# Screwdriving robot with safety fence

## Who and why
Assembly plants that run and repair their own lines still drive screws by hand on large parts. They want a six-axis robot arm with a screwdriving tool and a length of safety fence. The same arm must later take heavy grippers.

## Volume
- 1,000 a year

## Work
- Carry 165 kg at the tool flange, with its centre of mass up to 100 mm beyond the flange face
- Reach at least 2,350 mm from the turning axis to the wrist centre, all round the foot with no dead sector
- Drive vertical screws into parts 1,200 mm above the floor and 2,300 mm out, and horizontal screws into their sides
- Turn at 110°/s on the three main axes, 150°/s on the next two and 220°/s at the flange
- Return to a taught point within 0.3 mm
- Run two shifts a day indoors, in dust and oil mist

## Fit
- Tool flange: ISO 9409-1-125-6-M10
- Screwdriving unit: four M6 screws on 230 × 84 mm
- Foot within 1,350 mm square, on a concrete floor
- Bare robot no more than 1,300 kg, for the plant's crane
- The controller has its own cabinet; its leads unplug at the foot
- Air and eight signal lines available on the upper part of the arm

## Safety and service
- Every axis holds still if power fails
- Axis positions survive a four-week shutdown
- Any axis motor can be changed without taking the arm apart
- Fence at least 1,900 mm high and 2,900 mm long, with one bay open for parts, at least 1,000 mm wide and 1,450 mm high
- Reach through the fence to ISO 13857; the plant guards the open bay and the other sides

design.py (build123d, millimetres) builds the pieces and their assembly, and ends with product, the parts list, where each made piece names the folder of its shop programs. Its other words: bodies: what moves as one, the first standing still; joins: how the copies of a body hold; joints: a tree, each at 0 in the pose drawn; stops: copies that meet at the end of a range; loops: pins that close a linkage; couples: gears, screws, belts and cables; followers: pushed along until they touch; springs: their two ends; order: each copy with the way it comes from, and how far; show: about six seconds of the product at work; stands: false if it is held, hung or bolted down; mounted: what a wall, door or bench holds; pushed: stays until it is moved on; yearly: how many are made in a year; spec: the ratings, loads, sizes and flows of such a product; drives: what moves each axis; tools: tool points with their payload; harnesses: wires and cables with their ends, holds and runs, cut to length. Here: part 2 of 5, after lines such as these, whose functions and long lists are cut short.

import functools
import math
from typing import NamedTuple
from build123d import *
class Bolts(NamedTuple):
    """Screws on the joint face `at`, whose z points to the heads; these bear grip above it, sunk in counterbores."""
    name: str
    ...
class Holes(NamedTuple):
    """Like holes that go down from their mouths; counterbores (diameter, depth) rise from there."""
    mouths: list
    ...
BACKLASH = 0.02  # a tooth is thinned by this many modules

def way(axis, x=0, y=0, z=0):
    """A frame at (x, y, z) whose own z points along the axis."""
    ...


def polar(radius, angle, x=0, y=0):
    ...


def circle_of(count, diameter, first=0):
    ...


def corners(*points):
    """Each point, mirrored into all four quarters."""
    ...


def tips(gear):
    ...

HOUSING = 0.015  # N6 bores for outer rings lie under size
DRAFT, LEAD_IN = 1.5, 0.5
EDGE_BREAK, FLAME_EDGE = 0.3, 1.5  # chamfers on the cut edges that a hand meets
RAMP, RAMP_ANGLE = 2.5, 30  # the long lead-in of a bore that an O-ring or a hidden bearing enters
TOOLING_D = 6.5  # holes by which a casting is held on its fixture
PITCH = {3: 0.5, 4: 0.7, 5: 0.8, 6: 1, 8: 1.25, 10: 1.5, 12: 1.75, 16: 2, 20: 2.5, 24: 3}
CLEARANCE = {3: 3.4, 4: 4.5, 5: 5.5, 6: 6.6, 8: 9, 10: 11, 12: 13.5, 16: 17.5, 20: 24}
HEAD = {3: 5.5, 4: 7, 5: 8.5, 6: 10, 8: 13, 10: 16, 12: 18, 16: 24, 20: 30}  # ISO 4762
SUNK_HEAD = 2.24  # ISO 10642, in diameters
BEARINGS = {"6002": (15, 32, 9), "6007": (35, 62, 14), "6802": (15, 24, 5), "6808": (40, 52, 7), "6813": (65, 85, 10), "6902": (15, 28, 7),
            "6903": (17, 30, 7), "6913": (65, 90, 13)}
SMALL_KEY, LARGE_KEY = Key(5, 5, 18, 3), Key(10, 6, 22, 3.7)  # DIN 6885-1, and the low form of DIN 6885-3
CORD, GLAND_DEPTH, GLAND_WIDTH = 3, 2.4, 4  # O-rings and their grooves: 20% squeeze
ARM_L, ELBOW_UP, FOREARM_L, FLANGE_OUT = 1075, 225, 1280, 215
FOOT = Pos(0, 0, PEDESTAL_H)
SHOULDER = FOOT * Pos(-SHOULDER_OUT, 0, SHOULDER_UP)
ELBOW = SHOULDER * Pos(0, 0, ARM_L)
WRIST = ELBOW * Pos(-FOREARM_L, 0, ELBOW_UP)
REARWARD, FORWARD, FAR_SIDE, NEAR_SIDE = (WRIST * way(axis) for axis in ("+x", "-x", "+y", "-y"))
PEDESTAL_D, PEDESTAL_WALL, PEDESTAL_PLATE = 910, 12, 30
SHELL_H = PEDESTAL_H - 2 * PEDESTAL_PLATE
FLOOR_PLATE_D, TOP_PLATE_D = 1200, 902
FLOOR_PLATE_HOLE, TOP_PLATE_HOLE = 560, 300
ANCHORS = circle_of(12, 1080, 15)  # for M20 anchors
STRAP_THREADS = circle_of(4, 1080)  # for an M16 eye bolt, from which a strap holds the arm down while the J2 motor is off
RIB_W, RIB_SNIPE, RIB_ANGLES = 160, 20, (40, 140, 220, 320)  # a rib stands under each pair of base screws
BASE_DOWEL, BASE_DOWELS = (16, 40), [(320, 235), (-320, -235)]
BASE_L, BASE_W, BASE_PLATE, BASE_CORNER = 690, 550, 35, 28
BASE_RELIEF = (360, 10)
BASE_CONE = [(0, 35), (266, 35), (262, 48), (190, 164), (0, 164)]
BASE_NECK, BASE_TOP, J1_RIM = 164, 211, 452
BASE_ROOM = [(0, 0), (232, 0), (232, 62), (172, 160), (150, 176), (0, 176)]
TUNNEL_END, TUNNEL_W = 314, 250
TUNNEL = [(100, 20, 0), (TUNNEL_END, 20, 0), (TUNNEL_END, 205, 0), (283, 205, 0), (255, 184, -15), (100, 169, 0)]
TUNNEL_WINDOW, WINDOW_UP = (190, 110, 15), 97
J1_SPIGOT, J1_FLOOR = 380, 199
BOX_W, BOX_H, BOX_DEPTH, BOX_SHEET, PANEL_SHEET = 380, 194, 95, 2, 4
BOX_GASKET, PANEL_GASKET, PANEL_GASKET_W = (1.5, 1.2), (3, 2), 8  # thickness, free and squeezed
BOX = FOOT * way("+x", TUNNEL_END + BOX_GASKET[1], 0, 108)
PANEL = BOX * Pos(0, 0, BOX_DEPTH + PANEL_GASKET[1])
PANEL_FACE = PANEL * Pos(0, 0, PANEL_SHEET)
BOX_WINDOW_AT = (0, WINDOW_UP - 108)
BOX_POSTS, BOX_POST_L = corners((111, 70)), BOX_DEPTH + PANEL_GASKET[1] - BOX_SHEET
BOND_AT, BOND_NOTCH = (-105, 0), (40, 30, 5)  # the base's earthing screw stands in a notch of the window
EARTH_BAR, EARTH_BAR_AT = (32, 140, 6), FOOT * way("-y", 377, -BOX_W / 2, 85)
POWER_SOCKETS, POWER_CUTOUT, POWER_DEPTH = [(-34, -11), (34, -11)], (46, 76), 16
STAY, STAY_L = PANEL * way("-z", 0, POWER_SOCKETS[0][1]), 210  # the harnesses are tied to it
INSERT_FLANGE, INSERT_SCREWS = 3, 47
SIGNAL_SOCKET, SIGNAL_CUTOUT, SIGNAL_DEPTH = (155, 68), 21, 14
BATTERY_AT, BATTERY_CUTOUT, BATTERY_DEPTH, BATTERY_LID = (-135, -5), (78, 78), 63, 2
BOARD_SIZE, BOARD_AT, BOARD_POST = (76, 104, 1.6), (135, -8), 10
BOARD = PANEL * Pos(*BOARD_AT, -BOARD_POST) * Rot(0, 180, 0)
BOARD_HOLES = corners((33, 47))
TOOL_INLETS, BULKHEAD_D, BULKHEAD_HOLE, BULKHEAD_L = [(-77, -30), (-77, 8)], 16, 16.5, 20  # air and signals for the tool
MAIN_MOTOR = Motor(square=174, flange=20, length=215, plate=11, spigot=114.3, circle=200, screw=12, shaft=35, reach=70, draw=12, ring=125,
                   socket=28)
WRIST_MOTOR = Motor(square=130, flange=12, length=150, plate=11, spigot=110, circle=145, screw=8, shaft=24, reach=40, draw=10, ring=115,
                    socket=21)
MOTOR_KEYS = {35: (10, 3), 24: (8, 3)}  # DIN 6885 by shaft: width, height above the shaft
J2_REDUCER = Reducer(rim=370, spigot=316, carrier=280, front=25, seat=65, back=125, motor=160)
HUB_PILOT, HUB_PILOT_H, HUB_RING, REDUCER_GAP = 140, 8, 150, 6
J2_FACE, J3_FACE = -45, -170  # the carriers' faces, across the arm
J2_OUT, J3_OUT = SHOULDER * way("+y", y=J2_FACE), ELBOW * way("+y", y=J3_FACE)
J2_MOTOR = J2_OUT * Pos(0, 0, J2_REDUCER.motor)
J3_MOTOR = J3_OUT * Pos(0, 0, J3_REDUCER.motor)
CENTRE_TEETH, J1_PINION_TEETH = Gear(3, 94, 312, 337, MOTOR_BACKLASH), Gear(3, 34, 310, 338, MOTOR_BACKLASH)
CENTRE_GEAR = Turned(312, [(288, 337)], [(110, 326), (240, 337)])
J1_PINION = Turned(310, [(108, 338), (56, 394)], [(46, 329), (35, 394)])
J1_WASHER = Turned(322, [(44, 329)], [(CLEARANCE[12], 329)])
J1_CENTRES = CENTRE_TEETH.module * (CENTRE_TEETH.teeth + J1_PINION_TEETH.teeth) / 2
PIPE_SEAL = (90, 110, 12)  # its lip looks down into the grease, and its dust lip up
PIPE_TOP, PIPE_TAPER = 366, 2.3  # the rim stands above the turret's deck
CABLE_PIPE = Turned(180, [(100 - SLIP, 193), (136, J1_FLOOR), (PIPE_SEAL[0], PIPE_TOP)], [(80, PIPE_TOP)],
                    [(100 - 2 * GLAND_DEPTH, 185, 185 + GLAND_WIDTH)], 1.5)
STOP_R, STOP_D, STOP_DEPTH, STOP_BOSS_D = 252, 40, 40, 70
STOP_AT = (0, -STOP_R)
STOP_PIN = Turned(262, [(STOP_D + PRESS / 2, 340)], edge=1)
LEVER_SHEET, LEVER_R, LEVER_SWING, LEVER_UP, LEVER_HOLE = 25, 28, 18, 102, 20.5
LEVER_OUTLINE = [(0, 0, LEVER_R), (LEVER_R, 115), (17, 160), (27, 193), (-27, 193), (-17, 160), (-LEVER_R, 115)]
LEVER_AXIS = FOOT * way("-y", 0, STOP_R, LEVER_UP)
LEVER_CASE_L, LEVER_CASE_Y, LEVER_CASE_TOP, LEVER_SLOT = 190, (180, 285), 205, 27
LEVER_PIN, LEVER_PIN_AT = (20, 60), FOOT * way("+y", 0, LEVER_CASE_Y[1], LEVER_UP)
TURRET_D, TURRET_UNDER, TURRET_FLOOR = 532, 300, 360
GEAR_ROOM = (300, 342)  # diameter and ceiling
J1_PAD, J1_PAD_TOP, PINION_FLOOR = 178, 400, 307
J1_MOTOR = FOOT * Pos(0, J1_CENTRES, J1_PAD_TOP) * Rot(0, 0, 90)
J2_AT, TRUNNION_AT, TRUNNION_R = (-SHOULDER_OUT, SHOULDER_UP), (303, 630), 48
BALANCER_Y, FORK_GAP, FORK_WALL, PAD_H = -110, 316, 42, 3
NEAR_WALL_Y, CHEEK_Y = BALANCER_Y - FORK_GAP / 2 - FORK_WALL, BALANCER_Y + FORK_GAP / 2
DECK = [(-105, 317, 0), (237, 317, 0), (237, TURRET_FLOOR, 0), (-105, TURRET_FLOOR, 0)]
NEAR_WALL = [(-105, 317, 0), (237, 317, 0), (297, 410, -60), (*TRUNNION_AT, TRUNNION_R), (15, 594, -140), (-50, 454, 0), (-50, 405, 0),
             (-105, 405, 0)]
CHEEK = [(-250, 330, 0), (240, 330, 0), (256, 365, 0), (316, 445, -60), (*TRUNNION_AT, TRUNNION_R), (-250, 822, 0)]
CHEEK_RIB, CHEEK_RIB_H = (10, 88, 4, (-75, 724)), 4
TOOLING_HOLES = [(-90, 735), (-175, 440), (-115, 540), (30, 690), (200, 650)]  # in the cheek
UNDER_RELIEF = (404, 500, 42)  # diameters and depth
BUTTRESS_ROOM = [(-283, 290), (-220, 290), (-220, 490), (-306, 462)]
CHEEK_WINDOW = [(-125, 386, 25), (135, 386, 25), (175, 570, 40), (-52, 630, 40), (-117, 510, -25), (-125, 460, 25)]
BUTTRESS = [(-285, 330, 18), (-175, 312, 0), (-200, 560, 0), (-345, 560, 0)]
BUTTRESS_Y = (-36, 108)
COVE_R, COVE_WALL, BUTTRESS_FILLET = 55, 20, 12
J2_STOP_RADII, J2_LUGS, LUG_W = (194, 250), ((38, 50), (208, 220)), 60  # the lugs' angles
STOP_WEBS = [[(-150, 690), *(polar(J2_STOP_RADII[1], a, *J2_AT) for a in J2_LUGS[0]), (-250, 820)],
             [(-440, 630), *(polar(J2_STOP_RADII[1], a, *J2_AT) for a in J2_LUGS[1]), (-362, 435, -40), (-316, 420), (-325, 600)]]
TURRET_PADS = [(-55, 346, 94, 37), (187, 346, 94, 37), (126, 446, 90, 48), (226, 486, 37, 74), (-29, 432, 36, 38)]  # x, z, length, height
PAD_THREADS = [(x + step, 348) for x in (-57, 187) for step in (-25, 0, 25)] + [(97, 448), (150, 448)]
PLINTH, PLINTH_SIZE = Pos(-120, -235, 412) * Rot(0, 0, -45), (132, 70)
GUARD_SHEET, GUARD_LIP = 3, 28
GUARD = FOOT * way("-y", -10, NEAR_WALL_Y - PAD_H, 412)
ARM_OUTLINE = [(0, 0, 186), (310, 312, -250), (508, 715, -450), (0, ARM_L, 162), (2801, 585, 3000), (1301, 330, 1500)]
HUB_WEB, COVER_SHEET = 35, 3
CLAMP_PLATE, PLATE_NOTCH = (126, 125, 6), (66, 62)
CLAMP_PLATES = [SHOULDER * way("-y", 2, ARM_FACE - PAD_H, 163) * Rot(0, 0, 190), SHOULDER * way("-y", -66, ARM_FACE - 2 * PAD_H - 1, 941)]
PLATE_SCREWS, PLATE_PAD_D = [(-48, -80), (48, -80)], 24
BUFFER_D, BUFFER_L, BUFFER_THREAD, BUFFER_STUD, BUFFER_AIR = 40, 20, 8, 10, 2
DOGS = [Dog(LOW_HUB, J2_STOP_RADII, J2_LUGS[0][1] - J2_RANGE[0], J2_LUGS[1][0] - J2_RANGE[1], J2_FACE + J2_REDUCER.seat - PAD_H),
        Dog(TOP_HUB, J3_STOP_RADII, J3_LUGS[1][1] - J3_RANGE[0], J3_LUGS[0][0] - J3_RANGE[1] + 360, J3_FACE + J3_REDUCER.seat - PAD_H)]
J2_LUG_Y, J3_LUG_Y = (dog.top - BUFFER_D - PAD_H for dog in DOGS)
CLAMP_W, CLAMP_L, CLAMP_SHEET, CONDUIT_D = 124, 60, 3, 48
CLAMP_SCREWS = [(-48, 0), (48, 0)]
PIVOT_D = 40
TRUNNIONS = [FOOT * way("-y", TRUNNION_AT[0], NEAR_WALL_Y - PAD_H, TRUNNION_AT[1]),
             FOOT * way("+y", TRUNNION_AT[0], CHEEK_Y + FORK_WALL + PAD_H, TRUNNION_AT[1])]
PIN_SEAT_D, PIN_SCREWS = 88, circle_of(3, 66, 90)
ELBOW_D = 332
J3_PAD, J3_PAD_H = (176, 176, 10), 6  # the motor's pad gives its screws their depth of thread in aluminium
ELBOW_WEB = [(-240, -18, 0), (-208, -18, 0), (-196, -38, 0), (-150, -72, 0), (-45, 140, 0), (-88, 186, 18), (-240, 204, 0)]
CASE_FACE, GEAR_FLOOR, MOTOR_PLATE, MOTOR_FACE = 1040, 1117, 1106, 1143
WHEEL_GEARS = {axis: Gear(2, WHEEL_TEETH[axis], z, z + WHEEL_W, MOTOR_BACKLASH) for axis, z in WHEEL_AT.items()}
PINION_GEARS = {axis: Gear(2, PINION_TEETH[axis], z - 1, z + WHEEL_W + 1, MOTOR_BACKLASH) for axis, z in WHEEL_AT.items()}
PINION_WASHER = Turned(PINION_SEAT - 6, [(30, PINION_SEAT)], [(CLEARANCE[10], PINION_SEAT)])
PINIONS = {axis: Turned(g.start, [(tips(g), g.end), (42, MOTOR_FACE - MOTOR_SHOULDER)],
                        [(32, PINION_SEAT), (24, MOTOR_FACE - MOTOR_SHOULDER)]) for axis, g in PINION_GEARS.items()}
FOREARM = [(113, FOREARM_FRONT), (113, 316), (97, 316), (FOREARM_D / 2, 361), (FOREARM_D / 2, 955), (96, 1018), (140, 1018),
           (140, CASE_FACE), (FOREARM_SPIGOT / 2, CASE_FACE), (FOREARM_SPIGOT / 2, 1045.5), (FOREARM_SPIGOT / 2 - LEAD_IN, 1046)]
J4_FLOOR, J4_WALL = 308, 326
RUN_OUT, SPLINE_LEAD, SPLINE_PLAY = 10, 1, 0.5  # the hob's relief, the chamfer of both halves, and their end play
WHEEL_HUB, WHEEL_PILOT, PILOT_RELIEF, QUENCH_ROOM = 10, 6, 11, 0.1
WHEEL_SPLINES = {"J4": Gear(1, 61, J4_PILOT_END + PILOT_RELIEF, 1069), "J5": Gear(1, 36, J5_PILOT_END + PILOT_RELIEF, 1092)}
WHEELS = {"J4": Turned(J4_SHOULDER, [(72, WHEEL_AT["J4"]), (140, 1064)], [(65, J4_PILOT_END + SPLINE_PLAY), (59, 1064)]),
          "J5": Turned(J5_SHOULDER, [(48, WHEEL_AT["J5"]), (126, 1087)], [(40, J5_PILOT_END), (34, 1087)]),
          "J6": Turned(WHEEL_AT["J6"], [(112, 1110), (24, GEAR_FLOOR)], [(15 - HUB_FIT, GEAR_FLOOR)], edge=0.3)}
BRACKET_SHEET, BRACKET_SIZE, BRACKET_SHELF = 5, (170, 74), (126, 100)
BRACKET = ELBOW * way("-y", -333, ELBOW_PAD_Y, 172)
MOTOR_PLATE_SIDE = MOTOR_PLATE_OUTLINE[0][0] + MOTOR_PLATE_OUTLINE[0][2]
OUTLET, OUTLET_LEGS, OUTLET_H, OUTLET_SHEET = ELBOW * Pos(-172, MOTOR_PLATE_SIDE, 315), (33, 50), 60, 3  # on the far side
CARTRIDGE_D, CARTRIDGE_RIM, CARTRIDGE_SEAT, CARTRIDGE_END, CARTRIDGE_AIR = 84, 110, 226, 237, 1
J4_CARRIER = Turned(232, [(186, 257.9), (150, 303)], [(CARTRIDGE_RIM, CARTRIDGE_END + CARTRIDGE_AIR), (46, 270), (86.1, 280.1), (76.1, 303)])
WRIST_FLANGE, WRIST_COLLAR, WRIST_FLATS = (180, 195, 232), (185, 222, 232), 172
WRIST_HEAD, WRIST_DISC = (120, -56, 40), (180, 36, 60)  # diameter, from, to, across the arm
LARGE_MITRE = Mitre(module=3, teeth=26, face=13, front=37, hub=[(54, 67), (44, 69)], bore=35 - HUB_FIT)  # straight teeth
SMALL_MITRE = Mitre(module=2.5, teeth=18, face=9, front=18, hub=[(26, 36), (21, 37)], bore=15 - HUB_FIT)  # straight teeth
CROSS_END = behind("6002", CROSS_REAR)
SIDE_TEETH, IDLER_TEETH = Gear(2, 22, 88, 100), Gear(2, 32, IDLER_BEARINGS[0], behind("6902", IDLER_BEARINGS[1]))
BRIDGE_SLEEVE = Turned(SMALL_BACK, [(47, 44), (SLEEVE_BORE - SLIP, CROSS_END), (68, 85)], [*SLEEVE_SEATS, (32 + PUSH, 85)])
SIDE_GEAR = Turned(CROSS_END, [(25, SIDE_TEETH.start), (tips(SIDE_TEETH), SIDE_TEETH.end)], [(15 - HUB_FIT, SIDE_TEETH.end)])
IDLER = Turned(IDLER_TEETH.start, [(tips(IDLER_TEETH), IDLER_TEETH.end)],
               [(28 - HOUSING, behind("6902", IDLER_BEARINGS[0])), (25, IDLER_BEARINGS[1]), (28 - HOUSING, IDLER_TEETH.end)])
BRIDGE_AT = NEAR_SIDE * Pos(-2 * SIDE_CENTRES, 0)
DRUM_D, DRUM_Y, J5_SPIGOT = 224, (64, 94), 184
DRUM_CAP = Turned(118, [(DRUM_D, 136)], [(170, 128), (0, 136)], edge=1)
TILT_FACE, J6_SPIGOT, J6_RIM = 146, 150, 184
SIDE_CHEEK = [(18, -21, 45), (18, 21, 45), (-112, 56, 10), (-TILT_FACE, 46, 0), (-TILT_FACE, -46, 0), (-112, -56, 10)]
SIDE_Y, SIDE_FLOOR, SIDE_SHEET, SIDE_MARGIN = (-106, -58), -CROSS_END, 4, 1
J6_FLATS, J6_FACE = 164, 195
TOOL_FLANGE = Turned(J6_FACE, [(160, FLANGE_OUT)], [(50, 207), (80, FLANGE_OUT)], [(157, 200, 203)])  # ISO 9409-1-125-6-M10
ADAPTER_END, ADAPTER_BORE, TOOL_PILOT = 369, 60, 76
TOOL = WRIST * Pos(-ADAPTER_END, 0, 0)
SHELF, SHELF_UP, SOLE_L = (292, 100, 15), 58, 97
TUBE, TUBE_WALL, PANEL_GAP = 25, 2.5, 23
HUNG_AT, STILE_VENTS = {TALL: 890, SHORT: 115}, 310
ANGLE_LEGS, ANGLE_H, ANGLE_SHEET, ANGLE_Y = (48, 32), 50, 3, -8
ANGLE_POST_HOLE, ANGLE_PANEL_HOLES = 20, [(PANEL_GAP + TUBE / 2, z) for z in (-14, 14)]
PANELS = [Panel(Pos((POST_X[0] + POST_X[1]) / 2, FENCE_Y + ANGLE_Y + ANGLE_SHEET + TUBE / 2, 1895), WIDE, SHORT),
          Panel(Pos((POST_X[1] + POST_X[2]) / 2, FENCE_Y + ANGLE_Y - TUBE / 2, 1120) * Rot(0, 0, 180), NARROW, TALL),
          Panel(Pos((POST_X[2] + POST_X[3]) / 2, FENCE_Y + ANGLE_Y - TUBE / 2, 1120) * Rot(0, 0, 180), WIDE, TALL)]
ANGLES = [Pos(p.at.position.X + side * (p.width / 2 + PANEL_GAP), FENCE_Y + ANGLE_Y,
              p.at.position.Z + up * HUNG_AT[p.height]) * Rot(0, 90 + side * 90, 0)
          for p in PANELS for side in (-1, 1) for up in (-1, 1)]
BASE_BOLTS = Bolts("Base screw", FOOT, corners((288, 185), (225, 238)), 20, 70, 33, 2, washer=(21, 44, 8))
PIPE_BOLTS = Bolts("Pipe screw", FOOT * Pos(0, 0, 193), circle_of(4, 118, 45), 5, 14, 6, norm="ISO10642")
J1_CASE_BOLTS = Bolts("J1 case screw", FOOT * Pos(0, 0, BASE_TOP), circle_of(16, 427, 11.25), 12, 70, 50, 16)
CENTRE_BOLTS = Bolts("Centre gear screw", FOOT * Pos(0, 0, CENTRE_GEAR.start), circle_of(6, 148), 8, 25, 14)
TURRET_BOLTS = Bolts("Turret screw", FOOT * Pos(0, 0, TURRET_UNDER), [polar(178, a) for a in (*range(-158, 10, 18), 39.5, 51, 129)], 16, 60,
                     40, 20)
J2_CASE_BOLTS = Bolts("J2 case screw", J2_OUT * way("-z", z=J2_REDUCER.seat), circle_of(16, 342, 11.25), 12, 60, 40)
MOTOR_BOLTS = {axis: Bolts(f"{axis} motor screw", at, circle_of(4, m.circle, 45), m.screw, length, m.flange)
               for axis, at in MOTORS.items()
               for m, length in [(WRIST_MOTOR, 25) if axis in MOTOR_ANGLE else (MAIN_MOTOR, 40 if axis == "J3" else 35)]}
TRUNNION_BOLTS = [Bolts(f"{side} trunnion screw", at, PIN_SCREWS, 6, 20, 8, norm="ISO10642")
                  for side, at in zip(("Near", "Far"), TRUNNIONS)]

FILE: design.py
WRIST_BOLTS = Bolts("Wrist screw", REARWARD * way("-z", z=WRIST_FLANGE[2]), corners(polar(74, 14), polar(74, 76)), 10, 45, 26, 11)
CARTRIDGE_BOLTS = Bolts("Cartridge screw", REARWARD * Pos(0, 0, CARTRIDGE_SEAT), circle_of(6, 96), 5, 16, 5.5, 5.5)
J5_HUB_BOLTS = Bolts("J5 hub screw", FAR_SIDE * Pos(0, 0, WRIST_DISC[2]), [polar(70, a) for a in range(40, 360, 40)], 10, 70, 53, 11)
J5_CASE_BOLTS = Bolts("J5 case screw", FAR_SIDE * Pos(0, 0, DRUM_Y[1]), circle_of(12, 204, 15), 8, 50, 33, 9)
SIDE_BOLTS = Bolts("Side cover screw", WRIST * way("-y", y=SIDE_Y[0]),
                   [(x, side * z) for x, z in ((-112, 55), (-45, 55), (38, 40)) for side in (-1, 1)], 5, 14, SIDE_SHEET, norm="ISO10642")
CROSS_BOLTS = Bolts("Cross sleeve screw", WRIST * way("-y", y=WRIST_HEAD[1]), circle_of(12, 55.5, 15), 3, 30, CROSS_END + WRIST_HEAD[1])
BRIDGE_BOLTS = Bolts("Bridge sleeve screw", BRIDGE_AT * Pos(0, 0, CROSS_END), corners(polar(29, 67.5)), 4, 12, BRIDGE_SLEEVE.end - CROSS_END)
J6_CASE_BOLTS = Bolts("J6 case screw", FORWARD * Pos(0, 0, TILT_FACE), corners(*(polar(86, a) for a in (34, 50, 66, 82))), 6, 30, 21, 8)
FLANGE_BOLTS = Bolts("Flange screw", FORWARD * Pos(0, 0, J6_FACE), circle_of(12, 102), 10, 25, 9, 11)
ADAPTER_BOLTS = Bolts("Adapter screw", FORWARD * Pos(0, 0, FLANGE_OUT), circle_of(6, 125, 15), 10, 35, 17, 1)
TOOL_BOLTS = Bolts("Tool screw", FORWARD * Pos(0, 0, ADAPTER_END), corners(polar(86, 33)), 10, 25, 10, 15)
DRIVER_BOLTS = Bolts("Driver screw", TOOL * Pos(-171, 0, SHELF_UP + SHELF[2]), corners((115, 42)), 6, 16, 5, 7)
GUARD_BOLTS = Bolts("Guard screw", GUARD, [(-19, 10), (-19, 30)], 6, 16, GUARD_SHEET, norm="ISO7380")
BRACKET_BOLTS = Bolts("Bracket screw", BRACKET, [(148, 28), (148, 58)], 8, 20, BRACKET_SHEET, norm="ISO7380")
PLATE_BOLTS = [Bolts(f"{name} plate screw", at, PLATE_SCREWS, 6, 16, CLAMP_PLATE[2], norm="ISO10642")
               for name, at in zip(("Lower", "Upper"), CLAMP_PLATES)]
CLAMPS = [FOOT * PLINTH, *(at * Pos(0, 0, CLAMP_PLATE[2]) for at in CLAMP_PLATES),
          BRACKET * way("+y", BRACKET_SHELF[0] / 2, BRACKET_SHEET, BRACKET_SHELF[1] - CLAMP_L / 2)]
CLAMP_BOLTS = [Bolts(f"{name} clamp screw", at, CLAMP_SCREWS, 5, length, CLAMP_SHEET, norm="ISO7380")
               for name, at, length in zip(("Turret", "Lower", "Upper", "Elbow"), CLAMPS, (12, 8, 8, 8))]
PANEL_BOLTS = Bolts("Panel screw", PANEL, BOX_POSTS, 6, 12, PANEL_SHEET, norm="ISO7380")
STAY_BOLTS = Bolts("Stay screw", STAY * way("-z"), [(0, 0)], 6, 12, PANEL_SHEET, norm="ISO7380")
SOCKET_BOLTS = Bolts("Socket screw", PANEL_FACE, [(x, y + up) for x, y in POWER_SOCKETS for up in (-INSERT_SCREWS, INSERT_SCREWS)], 4, 8,
                     INSERT_FLANGE, norm="ISO7380")
BATTERY_BOLTS = Bolts("Battery screw", PANEL_FACE * Pos(*BATTERY_AT), [(0, -INSERT_SCREWS), (0, INSERT_SCREWS)], 4, 10,
                      INSERT_FLANGE + BATTERY_LID, norm="ISO7380")
BOARD_BOLTS = Bolts("Board screw", BOARD, BOARD_HOLES, 3, 6, BOARD_SIZE[2], norm="ISO7380")
EARTHING = {"norm": "ISO7380", "washer": (6.4, 11, 0.7)}  # toothed washers bite through the coats
EARTH_BOLTS = Bolts("Earth screw", EARTH_BAR_AT * Pos(0, -6, EARTH_BAR[2]), [(0, 0)], 6, 10, 0, **EARTHING)
BAR_BOND = Bolts("Bar bonding screw", EARTH_BAR_AT * way("-z"), [(0, -58), (0, -23)], 6, 8, BOX_SHEET, **EARTHING)
BASE_BOND = Bolts("Base bonding screw", BOX * Pos(0, 0, -BOX_GASKET[1]), [BOND_AT], 6, 12, 0, **EARTHING)
PANEL_BOND = Bolts("Panel bonding screw", PANEL * way("-z", -138, 72), [(0, 0)], 6, 8, 0, **EARTHING)
OUTLET_BOLTS = Bolts("Outlet screw", OUTLET * way("+y"), [(20, -10), (20, 20)], 6, 16, OUTLET_SHEET, norm="ISO7380")
POST_BOLTS = [Bolts("Post screw", at * way("+x", y=ANGLE_POST_HOLE), [(0, 0)], 6, 16, ANGLE_SHEET, norm="ISO7380") for at in ANGLES]
FRAME_BOLTS = [Bolts("Frame screw", p.at * way("-y", y=-TUBE / 2),
                     corners(*((p.width / 2 - TUBE / 2, HUNG_AT[p.height] + z) for _, z in ANGLE_PANEL_HOLES)), 5, 16, ANGLE_SHEET,
                     norm="ISO7380")
               for p in PANELS]
BUFFERS = [SHOULDER * way("-y", 0, dog.top - BUFFER_D / 2 - 1, dog.hub.z) * Rot(0, 0, angle)
           * Pos(sum(dog.radii) / 2, side * (BUFFER_L + BUFFER_AIR)) * Rot(side * (90 + DRAFT), 0, 0)
           for dog in DOGS for angle, side in ((dog.start, 1), (dog.end, -1))]
TIE_POSTS = [FOOT * Pos(-192, 140, TURRET_FLOOR), ELBOW * way("+y", -156, MOTOR_PLATE_SIDE, 205),
             ELBOW * way("-x", ELBOW_WEB[0][0], -45, 10)]
# Grease goes in at one side of each reducer and out at the other: J1, J2, J3, the gear case, J4, J5 and J6, and the side gears
NIPPLES = [FOOT * Rot(0, 0, 45) * way("+x", J1_RIM / 2, 0, 187), J2_MOTOR * Pos(-125, 0), J3_MOTOR * Pos(112, 0, -J3_PAD_H),
           REARWARD * way("+x", 128, 0, 1086), REARWARD * way("+x", FOREARM[0][0], 0, J4_FLOOR), FAR_SIDE * Pos(0, 0, DRUM_CAP.end),
           WRIST * way("+y", -128, DRUM_Y[1])]
VENTS = [FOOT * Pos(80, -105, TURRET_FLOOR), *(at * way("-z", z=-HUB_WEB) for at in (J2_OUT, J3_OUT)), REARWARD * way("+y", 0, 128, 1086),
         REARWARD * way("+y", 0, FOREARM[0][0], J4_FLOOR), WRIST * way("+z", z=WRIST_HEAD[0] / 2), WRIST * way("-z", z=-WRIST_HEAD[0] / 2),
         WRIST * way("+z", -80, -94, sum(SIDE_CHEEK[1][1:]))]
# A mastering gauge with two pins bridges each joint; it enters these reamed holes, one in each link, at the joint's zero
ZERO_HOLE = (6, 8)
ZEROS = {"J1": [FOOT * Rot(0, 0, 135) * way("+x", d / 2, 0, z) for d, z in ((J1_RIM, 190), (TURRET_D, 320))],
         "J2": [SHOULDER * way("-x", -ARM_OUTLINE[0][2], y) for y in (45, -75)],
         "J3": [ELBOW * way("+x", r, y) for r, y in ((ARM_OUTLINE[3][2], -200), (ELBOW_D / 2, -100))],
         "J4": [REARWARD * way("-y", 0, -r, z) for r, z in ((FOREARM[0][0], 300), (WRIST_FLANGE[0] / 2, 214))],
         "J5": [WRIST * Pos(0, y, d / 2) for d, y in ((WRIST_DISC[0], 53), (DRUM_D, 79))],
         "J6": [WRIST * Pos(-x, 0, d / 2) for d, x in ((J6_RIM, 139.5), (TOOL_FLANGE.outside[0][0], 209))]}
FACE_RINGS = {"J1 carrier seal": (FOOT * Pos(0, 0, TURRET_UNDER), 310), "Forearm seal": (REARWARD * Pos(0, 0, CASE_FACE), 160),
              "J4 carrier seal": (REARWARD * way("-z", z=J4_CARRIER.start), 122),
              "J5 carrier seal": (FAR_SIDE * way("-z", z=WRIST_DISC[2]), 156),  # round the hub screws, whose holes are open to the grease
              "J6 case seal": (FORWARD * way("-z", z=TILT_FACE), 152),
              "Drum cap seal": (FAR_SIDE * Pos(0, 0, DRUM_CAP.start), 178)}  # the grooved face, and the ring's bore


# ---------------------------------------------------------------- Sketches
HERE = Location()
CUT, KEEP = Mode.SUBTRACT, Mode.INTERSECT


def outline(rounds, inset=0):
    """Tangents and arcs, anticlockwise round (x, y, radius): a negative radius is hollow, none is a corner."""
    rounds = [(x, y, (r[0] if r else 0)) for x, y, *r in rounds]
    rounds = [(x, y, r - inset if r else 0) for x, y, r in rounds]
    normals = [math.degrees(math.atan2(b[1] - a[1], b[0] - a[0]) + math.asin((a[2] - b[2]) / math.dist(a[:2], b[:2]))) - 90
               for a, b in zip(rounds, rounds[1:] + rounds[:1])]
    rim = []
    for k, (x, y, r) in enumerate(rounds):
        next_x, next_y, next_r = rounds[(k + 1) % len(rounds)]
        if r:
            swept = (normals[k] - normals[k - 1]) % math.copysign(360, r)
            rim.append(Edge.make_three_point_arc(*(polar(r, normals[k - 1] + share * swept, x, y) for share in (0, 0.5, 1))))
        rim.append(Edge.make_line(polar(r, normals[k], x, y), polar(next_r, normals[k], next_x, next_y)))
    with BuildSketch() as sketch:
        make_face(rim)
    return sketch.sketch


def oblong(length, width, radius=0, at=(0, 0)):
    with BuildSketch() as sketch:
        with Locations(at):
            RectangleRounded(length, width, radius) if radius else Rectangle(length, width)
    return sketch.sketch


def discs(diameter, *points):
    with BuildSketch() as sketch:
        with Locations(*(points or [(0, 0)])):
            Circle(diameter / 2)
    return sketch.sketch


def flats(across, sides=6):
    with BuildSketch() as sketch:
        RegularPolygon(across / 2, sides, major_radius=False, rotation=22.5 * (sides == 8))
    return sketch.sketch


def sector(radii, start, end, back=0):
    """Part of a ring between two angles; its ends lie parallel to these, and so far back from them."""
    apex = polar(back / math.sin(math.radians(end - start) / 2), (start + end) / 2)
    return (discs(2 * radii[1]) - discs(2 * radii[0])) & outline([apex, *(polar(2 * radii[1], a, *apex) for a in (start, end))])


def contour(start, steps, edge, inward=False, lead=0):
    """The (radius, z) corners along stepped diameters, with every outside edge chamfered."""
    lean, points, ends = (1 if inward else -1), [], [start, *(z for _, z in steps)]
    for k, (d, end) in enumerate(steps):
        drops = [max(edge, lead) if j in (-1, len(steps)) else min(edge, lean * (steps[j][0] - d) / 2) for j in (k - 1, k + 1)]
        first, last = (max(drop, 0) if d else 0 for drop in drops)
        points += [(d / 2 + lean * first, ends[k]), (d / 2, ends[k] + first), (d / 2, end - last), (d / 2 + lean * last, end)]
    return [p for p, before in zip(points, [None, *points]) if before is None or math.dist(p, before) > 1e-6]


def tapered(points, taper):
    """A contour in which a taper of two (radius, z) takes the place of a step and its chamfer."""
    if not taper:
        return points
    (_, start), (_, end) = taper
    return [*(p for p in points if p[1] < start), *taper, *(p for p in points if p[1] > end + LEAD_IN)]


def flank(module, teeth, radius, thinned=BACKLASH):
    """Half the angle that a 20 degree involute tooth takes up at a radius."""
    pitch = module * teeth / 2
    base = pitch * math.cos(math.radians(20))
    roll = [math.tan(a) - a for a in (math.radians(20), math.acos(min(base / radius, 1)))]
    return math.degrees((math.pi / 2 - thinned) / teeth + roll[0] - roll[1])


def toothed(gear):
    """The rim of a gear or spline, with teeth a little over their height."""
    root, tip = gear.module * (gear.teeth / 2 - 1.25), gear.module * (gear.teeth / 2 + 1.1)
    low = max(root + 0.1, gear.module * gear.teeth / 2 * math.cos(math.radians(20)))
    side = [(r, flank(gear.module, gear.teeth, r, gear.thinned)) for r in (root, low, (low + tip) / 2, tip)]
    rim = []
    for k in range(gear.teeth):
        up, down, following = ([polar(r, tooth * 360 / gear.teeth + hand * a) for r, a in side]
                               for tooth, hand in ((k, -1), (k, 1), (k + 1, -1)))
        rim += [Edge.make_line(*up[:2]), Edge.make_three_point_arc(*up[1:]), Edge.make_line(up[3], down[3]),
                Edge.make_three_point_arc(*down[:0:-1]), Edge.make_line(down[1], down[0]), Edge.make_line(down[0], following[0])]
    return Wire(rim)


# ---------------------------------------------------------------- Features, added to the part that is being built
def pad(sketch, start, end, at=HERE, mode=Mode.ADD, taper=0):
    """A sketch, extruded from start to end along the z of a frame."""
    extrude(at * Pos(0, 0, start) * sketch, abs(end - start), dir=at.z_axis.direction * math.copysign(1, end - start), taper=taper,
            mode=mode)


def across(sketch, y0, y1, mode=Mode.ADD, taper=0):
    """A side view (x, z), extruded from y0 to y1."""
    pad(sketch, -y0, -y1, way("-y"), mode, taper)


def soft_wall(sketch, y0, y1, radius, mode=Mode.ADD):
    """The same as a cast wall or a core, with the edges of both faces rounded."""
    with BuildPart() as wall:
        across(sketch, y0, y1)
        fillet(wall.edges().group_by(Axis.Y)[0] + wall.edges().group_by(Axis.Y)[-1], radius)
    add(wall.part, mode=mode)


def spin(points, at=HERE, mode=Mode.ADD):
    """A section of (radius, z), revolved about the z of a frame."""
    revolve(at * Plane.XZ.location * outline(points), at.z_axis, mode=mode)


def band(inner, outer, start, end, at=HERE, mode=Mode.ADD):
    spin([(inner / 2, start), (outer / 2, start), (outer / 2, end), (inner / 2, end)], at, mode)


def turn(sizes, at=HERE, taper=()):
    bore = contour(sizes.start, sizes.inside or [(0, sizes.end)], sizes.edge, True, sizes.lead)
    spin(tapered(contour(sizes.start, sizes.outside, sizes.edge, False, sizes.lead), taper) + bore[::-1], at)
    for d, start, end in sizes.grooves:
        band(d, d + 8, start, end, at, CUT)
    for d, start, end in sizes.bore_grooves:
        band(d - 8, d, start, end, at, CUT)


def seat(at, diameter, depth, ramp=0):
    """A bored seat that goes down from a frame, with its lead-in."""
    flare = ramp * math.tan(math.radians(RAMP_ANGLE)) or LEAD_IN
    spin([(0, -depth), (diameter / 2, -depth), (diameter / 2, -(ramp or LEAD_IN)), (diameter / 2 + flare, 0), (0, 0)], at, CUT)


def housing(bearing):
    """Diameter and depth of the seat that an outer ring is pressed into."""
    return BEARINGS[bearing][1] - HOUSING, BEARINGS[bearing][2]


def gland(diameter, z):
    """The groove of an O-ring round a spigot."""
    band(diameter - 2 * GLAND_DEPTH, diameter + 1, z - GLAND_WIDTH / 2, z + GLAND_WIDTH / 2, mode=CUT)


def face_gland(ring, at):
    """The groove of an O-ring that goes down from a face."""
    band(ring + CORD - GLAND_WIDTH, ring + CORD + GLAND_WIDTH, -GLAND_DEPTH, 0, at, CUT)


def cut_teeth(gear):
    pad(Face(Wire.make_circle(tips(gear) / 2 + 1), [toothed(gear)]), gear.start, gear.end, mode=CUT)


def socket_section(spline, wider=0):
    return Face(toothed(spline._replace(thinned=-wider / spline.module)))


def socket_span(spline):
    return spline.start, spline.end + SPLINE_PLAY


def keyway_to(bore, key):
    return bore / 2 + key.height - key.sunk + 0.2


def keyway(width, reach, start, end):
    pad(oblong(reach, width, at=(reach / 2, 0)), start, end, mode=CUT)


def key_at(shaft, z, key):
    """The frame on the floor of a keyseat."""
    return way("+x", shaft / 2 - key.sunk, 0, z)


def key_shape(key):
    return outline([(0, side * (key.length - key.width) / 2, key.width / 2) for side in (-1, 1)])


def keyseats(*seats):
    for shaft, z, key in seats:
        pad(key_shape(key), 0, key.height, key_at(shaft, z, key), CUT)


def spots(bolts, place=HERE, up=0):
    """A frame at each screw, as the piece at that place sees it."""
    return [place.inverse() * bolts.at * Pos(x, y, up) for x, y in bolts.points]


def clear(bolts, place, spot_face=0):
    """The holes of the piece that the screws pass through."""
    return Holes(spots(bolts, place, bolts.grip), CLEARANCE[bolts.size], bolts.grip,
                 countersink=SUNK_HEAD * bolts.size * (bolts.norm == "ISO10642"),
                 counterbore=(spot_face or HEAD[bolts.size] + 2, bolts.sunk) if bolts.sunk else ())


def threaded(mouths, size, depth, through=False, place=HERE):
    return Holes([place.inverse() * at for at in mouths], round(size - PITCH[size], 2), depth + 2 * PITCH[size] * (not through),
                 not through, size, depth)


def tapped(bolts, place, through=0):
    """The holes of the piece that the screws go into: blind, or through that thickness."""
    return threaded(spots(bolts, place), bolts.size, through or bolts.length - bolts.head + math.ceil(1.5 * PITCH[bolts.size]),
                    bool(through))


def port(mouths, place, depth):
    """Grease passages, tapped M8 at the mouth."""
    return threaded(mouths, 8, depth, True, place)._replace(tap_depth=min(depth, 12))


def zero_holes(place, *mouths):
    return Holes([place.inverse() * at for at in mouths], *ZERO_HOLE, blind=True, reamed=True)


def drill(*sets):
    cutters = []
    for holes in sets:
        r = holes.d / 2
        section = [(0, -holes.depth - holes.blind * r * math.tan(math.radians(31))), (r, -holes.depth)]
        if holes.tap:
            section += [(r, -holes.tap_depth)] * (holes.tap_depth < holes.depth) + [(holes.tap / 2, -holes.tap_depth), (holes.tap / 2, 0),
                                                                                    (0, 0)]
        elif holes.countersink:
            section += [(r, r - holes.countersink / 2), (holes.countersink / 2, 0), (0, 0)]
        elif holes.counterbore:
            section += [(r, 0), (holes.counterbore[0] / 2, 0), (holes.counterbore[0] / 2, holes.counterbore[1]), (0, holes.counterbore[1])]
        else:
            section += [(r, 0), (0, 0)]
        with BuildPart() as cutter:
            spin(section)
        cutters += [at * cutter.part for at in holes.mouths]
    if cutters:
        add(cutters, mode=CUT)


def bent(points, sheet):
    """The section of a sheet that lies left of a line of right-angled bends, each with an inner radius of its thickness."""
    runs = [(Vector(b) - Vector(a)).normalized() for a, b in zip(points, points[1:])]
    lefts = [Vector(-run.Y, run.X) * sheet for run in runs]
    near, far = [], []
    for corner, before, after, run in zip(points[1:], lefts, lefts[1:], runs[1:]):
        radius = 2 * sheet if before.dot(run) > 0 else -sheet
        centre = Vector(corner) + (before + after) * (radius / sheet)
        near.append((centre.X, centre.Y, radius))
        far.append((centre.X, centre.Y, sheet - radius))
    first, last = Vector(points[0]) + lefts[0], Vector(points[-1]) + lefts[-1]
    return outline([points[0], *near, points[-1], (last.X, last.Y), *far[::-1], (first.X, first.Y)])


def plain(sizes, *holes):
    """A turned piece with its holes."""
    with BuildPart() as piece:
        turn(sizes)
        drill(*holes)
    return piece.part


def sealed(shape, seal, place):
    """A piece with the groove of one of the face rings."""
    face, bore = FACE_RINGS[seal]
    with BuildPart() as piece:
        add(shape)
        face_gland(bore, place.inverse() * face)
    return piece.part


def plate(sketch, thickness, *holes):
    """A flat piece with its holes."""
    with BuildPart() as piece:
        pad(sketch, 0, thickness)
        drill(*holes)
    return piece.part


# ---------------------------------------------------------------- Pedestal
FLOOR_PLATE_HOLES = [Holes([Pos(x, y, PEDESTAL_PLATE) for x, y in ANCHORS], CLEARANCE[20], PEDESTAL_PLATE,
                           countersink=CLEARANCE[20] + 2 * FLAME_EDGE),
                     threaded([Pos(x, y, PEDESTAL_PLATE) for x, y in STRAP_THREADS], 16, PEDESTAL_PLATE, True)]
TOP_PLATE = FOOT * Pos(0, 0, -PEDESTAL_PLATE)
TOP_PLATE_HOLES = [tapped(BASE_BOLTS, TOP_PLATE, PEDESTAL_PLATE),
                   Holes([Pos(x, y, PEDESTAL_PLATE) for x, y in BASE_DOWELS], BASE_DOWEL[0], BASE_DOWEL[1] / 2 + 1, blind=True, reamed=True)]


def pedestal_ring(diameter, hole, holes):
    with BuildPart() as ring:
        pad(discs(diameter) - discs(hole), 0, PEDESTAL_PLATE)
        chamfer(ring.faces().sort_by(Axis.Z)[-1].outer_wire().edges(), FLAME_EDGE)
        drill(*holes)
    return ring.part


def make_floor_plate():
    return pedestal_ring(FLOOR_PLATE_D, FLOOR_PLATE_HOLE, FLOOR_PLATE_HOLES)


def make_top_plate():
    return pedestal_ring(TOP_PLATE_D, TOP_PLATE_HOLE, TOP_PLATE_HOLES)


def make_pedestal_shell():
    with BuildPart() as shell:
        band(PEDESTAL_D - 2 * PEDESTAL_WALL, PEDESTAL_D, 0, SHELL_H)
    return shell.part


def make_pedestal_rib():
    """Its outer corners are cut back to pass the shell's welds."""
    return plate(outline([(-RIB_W, 0), (-RIB_SNIPE, 0), (0, RIB_SNIPE), (0, SHELL_H - RIB_SNIPE), (-RIB_SNIPE, SHELL_H),
                          (-RIB_W, SHELL_H)]), PEDESTAL_WALL)


# ---------------------------------------------------------------- Base
BASE_SEATS = [(Pos(0, 0, BASE_TOP), J1_SPIGOT, BASE_TOP - J1_FLOOR, RAMP), (Pos(0, 0, J1_FLOOR), 138, 6),
              (Pos(0, 0, J1_FLOOR - 6), 100, 18, RAMP)]
BASE_HOLES = [clear(BASE_BOLTS, FOOT, 48), tapped(J1_CASE_BOLTS, FOOT), tapped(PIPE_BOLTS, FOOT),
              threaded([BOX * Pos(*p) for p in BOX_POSTS], 6, 14, place=FOOT), tapped(BASE_BOND, FOOT),
              Holes([Pos(x, y, BASE_PLATE) for x, y in BASE_DOWELS], BASE_DOWEL[0], BASE_PLATE, reamed=True),
              port(NIPPLES[:1], FOOT, 60)._replace(blind=True), Holes([Pos(*polar(170, 45), J1_FLOOR)], 6, 11, blind=True),
              Holes([FOOT.inverse() * LEVER_PIN_AT], LEVER_PIN[0], LEVER_PIN[1] + 1, blind=True, reamed=True),
              Holes([FOOT.inverse() * LEVER_PIN_AT * Pos(0, LEVER_R + 1)], 8, LEVER_CASE_Y[1] - STOP_R, blind=True),  # the pocket's drain
              zero_holes(FOOT, ZEROS["J1"][0])]


def lever_pocket():
    """The lever lies flat against one end or the other."""
    height, swing = LEVER_CASE_TOP - LEVER_UP, math.radians(LEVER_SWING)
    mouth = LEVER_R / math.cos(swing) + height * math.tan(swing)
    return outline([(0, 0, LEVER_R), (mouth, height), (-mouth, height)]) + discs(2 * LEVER_R + 8)


def base_casting():
    with BuildPart() as base:
        with BuildSketch():
            Rectangle(BASE_L, BASE_W)
            chamfer(vertices(), BASE_CORNER)
            with Locations((TUNNEL_END, 0)):
                Rectangle(BASE_L, BOX_W + 12, align=(Align.MIN, Align.CENTER), mode=CUT)
        extrude(amount=BASE_PLATE)
        pad(oblong(BASE_RELIEF[0], BASE_W), 0, BASE_RELIEF[1], mode=CUT)
        spin(BASE_CONE)
        pad(discs(J1_RIM), BASE_NECK, BASE_TOP, taper=DRAFT)
        across(outline(TUNNEL), -TUNNEL_W / 2, TUNNEL_W / 2)
        across(oblong(LEVER_CASE_L, LEVER_CASE_TOP - BASE_RELIEF[1], 8, (0, (LEVER_CASE_TOP + BASE_RELIEF[1]) / 2)), *LEVER_CASE_Y)
        pad(lever_pocket(), -LEVER_SLOT / 2, LEVER_SLOT / 2, FOOT.inverse() * LEVER_AXIS, CUT)
        spin(BASE_ROOM, mode=CUT)
        pad(oblong(*TUNNEL_WINDOW), 0, TUNNEL_END, way("+x", z=WINDOW_UP), CUT)
    return base.part


def finished(casting, seats, holes):
    """A casting with its seats bored and its holes drilled."""
    with BuildPart() as piece:
        add(casting)
        for sizes in seats:
            seat(*sizes)
        drill(*holes)
    return piece.part


def make_base():
    return finished(base_casting(), BASE_SEATS, BASE_HOLES)


LEVER_HOLES = [Holes([Pos(0, 0, LEVER_SHEET)], LEVER_HOLE, LEVER_SHEET)]


def make_stop_lever():
    return plate(outline(LEVER_OUTLINE), LEVER_SHEET, *LEVER_HOLES)


def make_stop_pin():
    return plain(STOP_PIN)


BOX_HOLES = [Holes([Pos(x, y, BOX_SHEET) for x, y in BOX_POSTS], CLEARANCE[6], BOX_SHEET),
             Holes(spots(EARTH_BOLTS, BOX, -EARTH_BAR[2]), 8, BOX_SHEET), clear(BAR_BOND, BOX)]
BOX_RELIEF, BOX_SEAM = 2 * BOX_SHEET + 0.5, 0.2


def box_window():
    return oblong(*TUNNEL_WINDOW, at=BOX_WINDOW_AT) + oblong(*BOND_NOTCH, at=(-TUNNEL_WINDOW[0] / 2, BOND_AT[1]))

def make_connector_box():
    """A folded tray, open toward the panel. Its corners and their reliefs are welded tight; the beads are left off"""
    with BuildPart() as box:
        for span, length, frame in ((BOX_W, BOX_H, way("-y")), (BOX_H, BOX_W, way("+x"))):
            section = bent([(-span / 2, BOX_DEPTH), (-span / 2, 0), (span / 2, 0), (span / 2, BOX_DEPTH)], BOX_SHEET)
            pad(section, BOX_RELIEF - length / 2, length / 2 - BOX_RELIEF, frame)
            corner = length / 2 - BOX_SHEET - BOX_SEAM
            pad(section - oblong(2 * span, 2 * BOX_RELIEF), -corner, corner, frame)
        pad(box_window(), 0, BOX_SHEET, mode=CUT)
        drill(*BOX_HOLES)
    return box.part


def box_gasket_blank():
    return oblong(TUNNEL_W, BOX_H - 24, 5) - box_window() - discs(CLEARANCE[6], *BOX_POSTS)


def make_box_gasket():
    return plate(box_gasket_blank(), BOX_GASKET[0])


def panel_gasket_blank():
    return oblong(BOX_W, BOX_H, 4) - oblong(BOX_W - 2 * PANEL_GASKET_W, BOX_H - 2 * PANEL_GASKET_W, 4)


def make_panel_gasket():
    return plate(panel_gasket_blank(), PANEL_GASKET[0])


EARTH_BAR_HOLES = [tapped(bolts, EARTH_BAR_AT, EARTH_BAR[2]) for bolts in (EARTH_BOLTS, BAR_BOND)]


def make_earth_bar():
    return plate(oblong(*EARTH_BAR[:2], 3), EARTH_BAR[2], *EARTH_BAR_HOLES)


PANEL_HOLES = [clear(PANEL_BOLTS, PANEL), tapped(SOCKET_BOLTS, PANEL, PANEL_SHEET), tapped(BATTERY_BOLTS, PANEL, PANEL_SHEET),
               clear(STAY_BOLTS, PANEL), tapped(PANEL_BOND, PANEL, PANEL_SHEET),
               threaded([Pos(*BOARD_AT, PANEL_SHEET) * Pos(*p) for p in BOARD_HOLES], 3, PANEL_SHEET, True)]


def panel_blank():
    with BuildSketch() as blank:
        RectangleRounded(BOX_W, BOX_H, 4)
        with Locations(*POWER_SOCKETS):
            RectangleRounded(*POWER_CUTOUT, 3, mode=CUT)
        with Locations(BATTERY_AT):
            RectangleRounded(*BATTERY_CUTOUT, 3, mode=CUT)
        with Locations(SIGNAL_SOCKET):
            Circle(SIGNAL_CUTOUT / 2, mode=CUT)
        with Locations(*TOOL_INLETS):
            Circle(BULKHEAD_HOLE / 2, mode=CUT)
    return blank.sketch


def make_connector_panel():
    return plate(panel_blank(), PANEL_SHEET, *PANEL_HOLES)


def make_encoder_board():
    return plate(oblong(*BOARD_SIZE[:2]) - discs(3.2, *BOARD_HOLES), BOARD_SIZE[2])


PIPE_HOLES = [clear(PIPE_BOLTS, FOOT)]


def pipe_walls():
    """Outside and bore. The top tapers, so that the seal's lip rides over it as the turret is lowered."""
    *foot, (radius, _), _ = contour(CABLE_PIPE.start, CABLE_PIPE.outside, CABLE_PIPE.edge)
    bore = contour(CABLE_PIPE.start, CABLE_PIPE.inside, CABLE_PIPE.edge, inward=True)
    return [*foot, (radius, TURRET_FLOOR), (radius - PIPE_TAPER, PIPE_TOP)], bore


def make_cable_pipe():
    outside, bore = pipe_walls()
    with BuildPart() as pipe:
        spin(outside + bore[::-1])
        for d, start, end in CABLE_PIPE.grooves:
            band(d, d + 8, start, end, mode=CUT)
        drill(*PIPE_HOLES)
    return pipe.part


# ---------------------------------------------------------------- Gears
def motor_keyway(shaft):
    return MOTOR_KEYS[shaft][0], shaft / 2 + MOTOR_KEYS[shaft][1] + 0.3


def hub_keyway(bore):
    key = SMALL_KEY if bore < 20 else LARGE_KEY
    return key.width, keyway_to(bore, key)


def spur_gear(blank, gear, slot=None, holes=(), spline=None):
    with BuildPart() as wheel:
        turn(blank)
        if slot:
            keyway(*slot, blank.start, blank.end)
        if spline:
            pad(socket_section(spline, QUENCH_ROOM), blank.start, blank.end, mode=CUT)
        drill(*holes)
        cut_teeth(gear)
    return wheel.part


CENTRE_HOLES = [clear(CENTRE_BOLTS, FOOT)]


def make_centre_gear():
    return spur_gear(CENTRE_GEAR, CENTRE_TEETH, holes=CENTRE_HOLES)


def make_j1_pinion():
    return spur_gear(J1_PINION, J1_PINION_TEETH, motor_keyway(MAIN_MOTOR.shaft))


def make_j4_pinion():
    return spur_gear(PINIONS["J4"], PINION_GEARS["J4"], motor_keyway(WRIST_MOTOR.shaft))


def make_j5_pinion():
    return spur_gear(PINIONS["J5"], PINION_GEARS["J5"], motor_keyway(WRIST_MOTOR.shaft))


def make_j6_pinion():
    return spur_gear(PINIONS["J6"], PINION_GEARS["J6"], motor_keyway(WRIST_MOTOR.shaft))


def make_j1_pinion_washer():
    return plain(J1_WASHER)


def make_pinion_washer():
    return plain(PINION_WASHER)


def make_j4_wheel():
    return spur_gear(WHEELS["J4"], WHEEL_GEARS["J4"], spline=WHEEL_SPLINES["J4"])


def make_j5_wheel():
    return spur_gear(WHEELS["J5"], WHEEL_GEARS["J5"], spline=WHEEL_SPLINES["J5"])


def make_j6_wheel():
    return spur_gear(WHEELS["J6"], WHEEL_GEARS["J6"], hub_keyway(15))


def make_side_gear():
    return spur_gear(SIDE_GEAR, SIDE_TEETH, hub_keyway(15))


def make_idler_gear():
    return spur_gear(IDLER, IDLER_TEETH)


def on_cone(mitre, height, share=1):
    """(radius, z) of a point that stands height above the pitch cone at the heel, moved toward the apex by share."""
    pitch = mitre.module * mitre.teeth / 2
    return share * (pitch + height * math.sqrt(0.5)), share * (pitch - height * math.sqrt(0.5))


def toe_share(mitre):
    return 1 - mitre.face / math.hypot(*on_cone(mitre, 0))


def mitre_blank(mitre):
    """The section from the front of the bore, over the toe and the heel, to the back of the hub."""
    tip, root = mitre.module, -1.5 * mitre.module
    toe, heel = on_cone(mitre, tip, toe_share(mitre)), on_cone(mitre, root)
    return [(toe[0] + toe[1] - mitre.front, mitre.front), toe, on_cone(mitre, tip), heel, *contour(heel[1], mitre.hub, 0)]


def mitre_gap(mitre):
    """One flank of a tooth gap at the heel, as (half width, height above the pitch cone), from the root up."""
    teeth = mitre.teeth * math.sqrt(2)
    pitch = mitre.module * teeth / 2
    points = [polar(r, 180 / teeth - flank(mitre.module, teeth, r))
              for r in (pitch + mitre.module * h for h in (-1.3, -0.8, -0.4, 0, 0.4, 0.8, 1.25))]
    return [(y, x - pitch) for x, y in points]


def mitre_gear(mitre):
    side = mitre_gap(mitre)
    with BuildPart() as gap:
        for share in (toe_share(mitre) - 0.1, 1.1):
            radius, z = on_cone(mitre, 0, share)
            right, left = ([(hand * w * share, h * share) for w, h in side] for hand in (1, -1))
            with BuildSketch(Plane((radius, 0, z), (0, -1, 0), (1, 0, 1))):
                with BuildLine():
                    Polyline(left[1], left[0], right[0], right[1])
                    Spline(*right[1:])
                    Line(right[-1], left[-1])
                    Spline(*left[:0:-1])
                make_face()
        loft(ruled=True)
    with BuildPart() as wheel:
        back = mitre.hub[-1][1]
        spin(mitre_blank(mitre) + contour(mitre.front, [(mitre.bore, back)], LEAD_IN, inward=True)[::-1])
        keyway(*hub_keyway(mitre.bore), mitre.front, back)
        with PolarLocations(0, mitre.teeth, 180 / mitre.teeth):
            add(gap.part, mode=CUT)
    return wheel.part


def make_large_mitre_gear():
    return mitre_gear(LARGE_MITRE)


def make_small_mitre_gear():
    return mitre_gear(SMALL_MITRE)


# ---------------------------------------------------------------- Turret
DRUM_FACES = (J2_FACE + J2_REDUCER.seat, J2_FACE + J2_REDUCER.motor)
J2_DRUM_R, J2_DRUM_AXIS = J2_REDUCER.rim / 2 + 1, way("+y", J2_AT[0], 0, J2_AT[1])


def reducer_seats(reducer, output):
    """The pocket of a main reducer, and the bore of its motor's spigot behind it."""
    depth = reducer.back + REDUCER_GAP - reducer.seat
    return [(output * way("-z", z=reducer.seat), reducer.spigot, depth, RAMP),
            (output * Pos(0, 0, reducer.motor), MAIN_MOTOR.spigot, reducer.motor - reducer.seat - depth + 1)]


TURRET_SEATS = [(way("-z", z=TURRET_UNDER), GEAR_ROOM[0], GEAR_ROOM[1] - TURRET_UNDER), (way("-z", z=GEAR_ROOM[1]), *PIPE_SEAL[1:]),
                (FOOT.inverse() * J1_MOTOR, MAIN_MOTOR.spigot, 10), *reducer_seats(J2_REDUCER, FOOT.inverse() * J2_OUT),
                *((FOOT.inverse() * at, PIVOT_D, FORK_WALL + PAD_H + 1) for at in TRUNNIONS),
                (way("-z", *STOP_AT, TURRET_UNDER), STOP_D, STOP_DEPTH)]
TURRET_HOLES = [clear(TURRET_BOLTS, FOOT, 32),
                *(tapped(b, FOOT)
                  for b in (J2_CASE_BOLTS, MOTOR_BOLTS["J1"], MOTOR_BOLTS["J2"], *TRUNNION_BOLTS, GUARD_BOLTS, CLAMP_BOLTS[0])),
                threaded([way("-y", x, NEAR_WALL_Y - PAD_H, z) for x, z in PAD_THREADS], 12, 20),
                port(VENTS[:1], FOOT, 18), port(NIPPLES[1:2], FOOT, 29), threaded(TIE_POSTS[:1], 6, 18, True, FOOT),
                zero_holes(FOOT, ZEROS["J1"][1], ZEROS["J2"][0]),
                Holes([way("+y", x, CHEEK_Y + FORK_WALL, z) for x, z in TOOLING_HOLES], TOOLING_D, FORK_WALL)]


def cove(wall=0):
    """The section of the room round the J2 reducer, with a wall behind it."""
    floor = DRUM_FACES[0] + PAD_H
    return [(0, BUTTRESS_Y[0]), (J2_DRUM_R + COVE_R + wall, BUTTRESS_Y[0]), (J2_DRUM_R, floor - COVE_R, COVE_R + wall), (0, floor + wall)]


def buttress_room():
    with BuildPart() as room:
        across(outline(BUTTRESS_ROOM), BUTTRESS_Y[0] + 24, BUTTRESS_Y[1] - 24)
        fillet(room.edges().group_by(Axis.Y)[0] + room.edges().group_by(Axis.Y)[-1], BUTTRESS_FILLET)
        spin(cove(COVE_WALL), J2_DRUM_AXIS, CUT)
    return room.part


def turret_casting():
    with BuildPart() as turret:
        rim = TURRET_D / 2
        spin([(0, TURRET_UNDER), (rim, TURRET_UNDER), (rim - 6, TURRET_FLOOR - 6, 6), (0, TURRET_FLOOR)])
        across(outline(DECK), NEAR_WALL_Y + FORK_WALL / 2, -100)
        # The balancer's fork: a bracket on the near side, the shoulder's cheek on the far side
        soft_wall(outline(NEAR_WALL), NEAR_WALL_Y, NEAR_WALL_Y + FORK_WALL, 2.5)
        soft_wall(outline(CHEEK) - outline(CHEEK_WINDOW), CHEEK_Y, CHEEK_Y + FORK_WALL, 3)
        across(oblong(*CHEEK_RIB), CHEEK_Y + 1, CHEEK_Y - CHEEK_RIB_H)
        for at in TRUNNIONS:
            pad(discs(PIN_SEAT_D), -2 * PAD_H, 0, FOOT.inverse() * at)
        for x, z, length, height in TURRET_PADS:
            across(oblong(length, height, 3, (x, z)), NEAR_WALL_Y + PAD_H, NEAR_WALL_Y - PAD_H)
        # The shoulder's drum on its buttress, with the two stop lugs
        across(outline(BUTTRESS), *BUTTRESS_Y)
        foot = turret.edges(Select.NEW)
        fillet(foot - foot.group_by(Axis.Z)[0], BUTTRESS_FILLET)
        spin(cove(), J2_DRUM_AXIS, CUT)
        spin([(0, DRUM_FACES[0]), (J2_DRUM_R, DRUM_FACES[0]), (J2_DRUM_R - 20, DRUM_FACES[1] - 20, 20), (0, DRUM_FACES[1])], J2_DRUM_AXIS)
        for web, lug in zip(STOP_WEBS, J2_LUGS):
            across(outline(web), DRUM_FACES[0] + PAD_H, DRUM_FACES[0] + LUG_W)
            across(Pos(*J2_AT) * sector(J2_STOP_RADII, *lug), J2_LUG_Y, DRUM_FACES[0] + LUG_W)
        # Cored from below, round the J1 carrier and up into the buttress
        band(*UNDER_RELIEF[:2], TURRET_UNDER, TURRET_UNDER + UNDER_RELIEF[2], mode=CUT)
        add(buttress_room(), mode=CUT)
        # Seats of the stop pin, the J1 motor and the cable clamp
        pad(discs(STOP_BOSS_D, STOP_AT), TURRET_UNDER, TURRET_FLOOR - 8)
        pad(oblong(J1_PAD, J1_PAD, 14, (0, J1_CENTRES)), TURRET_UNDER + UNDER_RELIEF[2], J1_PAD_TOP)
        pad(discs(MAIN_MOTOR.spigot + 44, (0, J1_CENTRES)), TURRET_UNDER, TURRET_FLOOR)
        pad(oblong(*PLINTH_SIZE, 8), TURRET_FLOOR - 8 - PLINTH.position.Z, 0, PLINTH)
        pad(oblong(PLINTH_SIZE[0] - 56, PLINTH_SIZE[1] - 34, 8), -100, -16, PLINTH, CUT)
        pad(oblong(PLINTH_SIZE[0] - 56, 40, at=(0, 20)), -100, TURRET_UNDER + UNDER_RELIEF[2] - PLINTH.position.Z, PLINTH, CUT)
        pad(discs(MAIN_MOTOR.spigot + 4, (0, J1_CENTRES)), PINION_FLOOR, J1_PAD_TOP - 9, mode=CUT)
        pad(discs(PIPE_SEAL[0] + 4), TURRET_UNDER, TURRET_FLOOR, mode=CUT)
    return turret.part


def make_turret():
    return finished(turret_casting(), TURRET_SEATS, TURRET_HOLES)
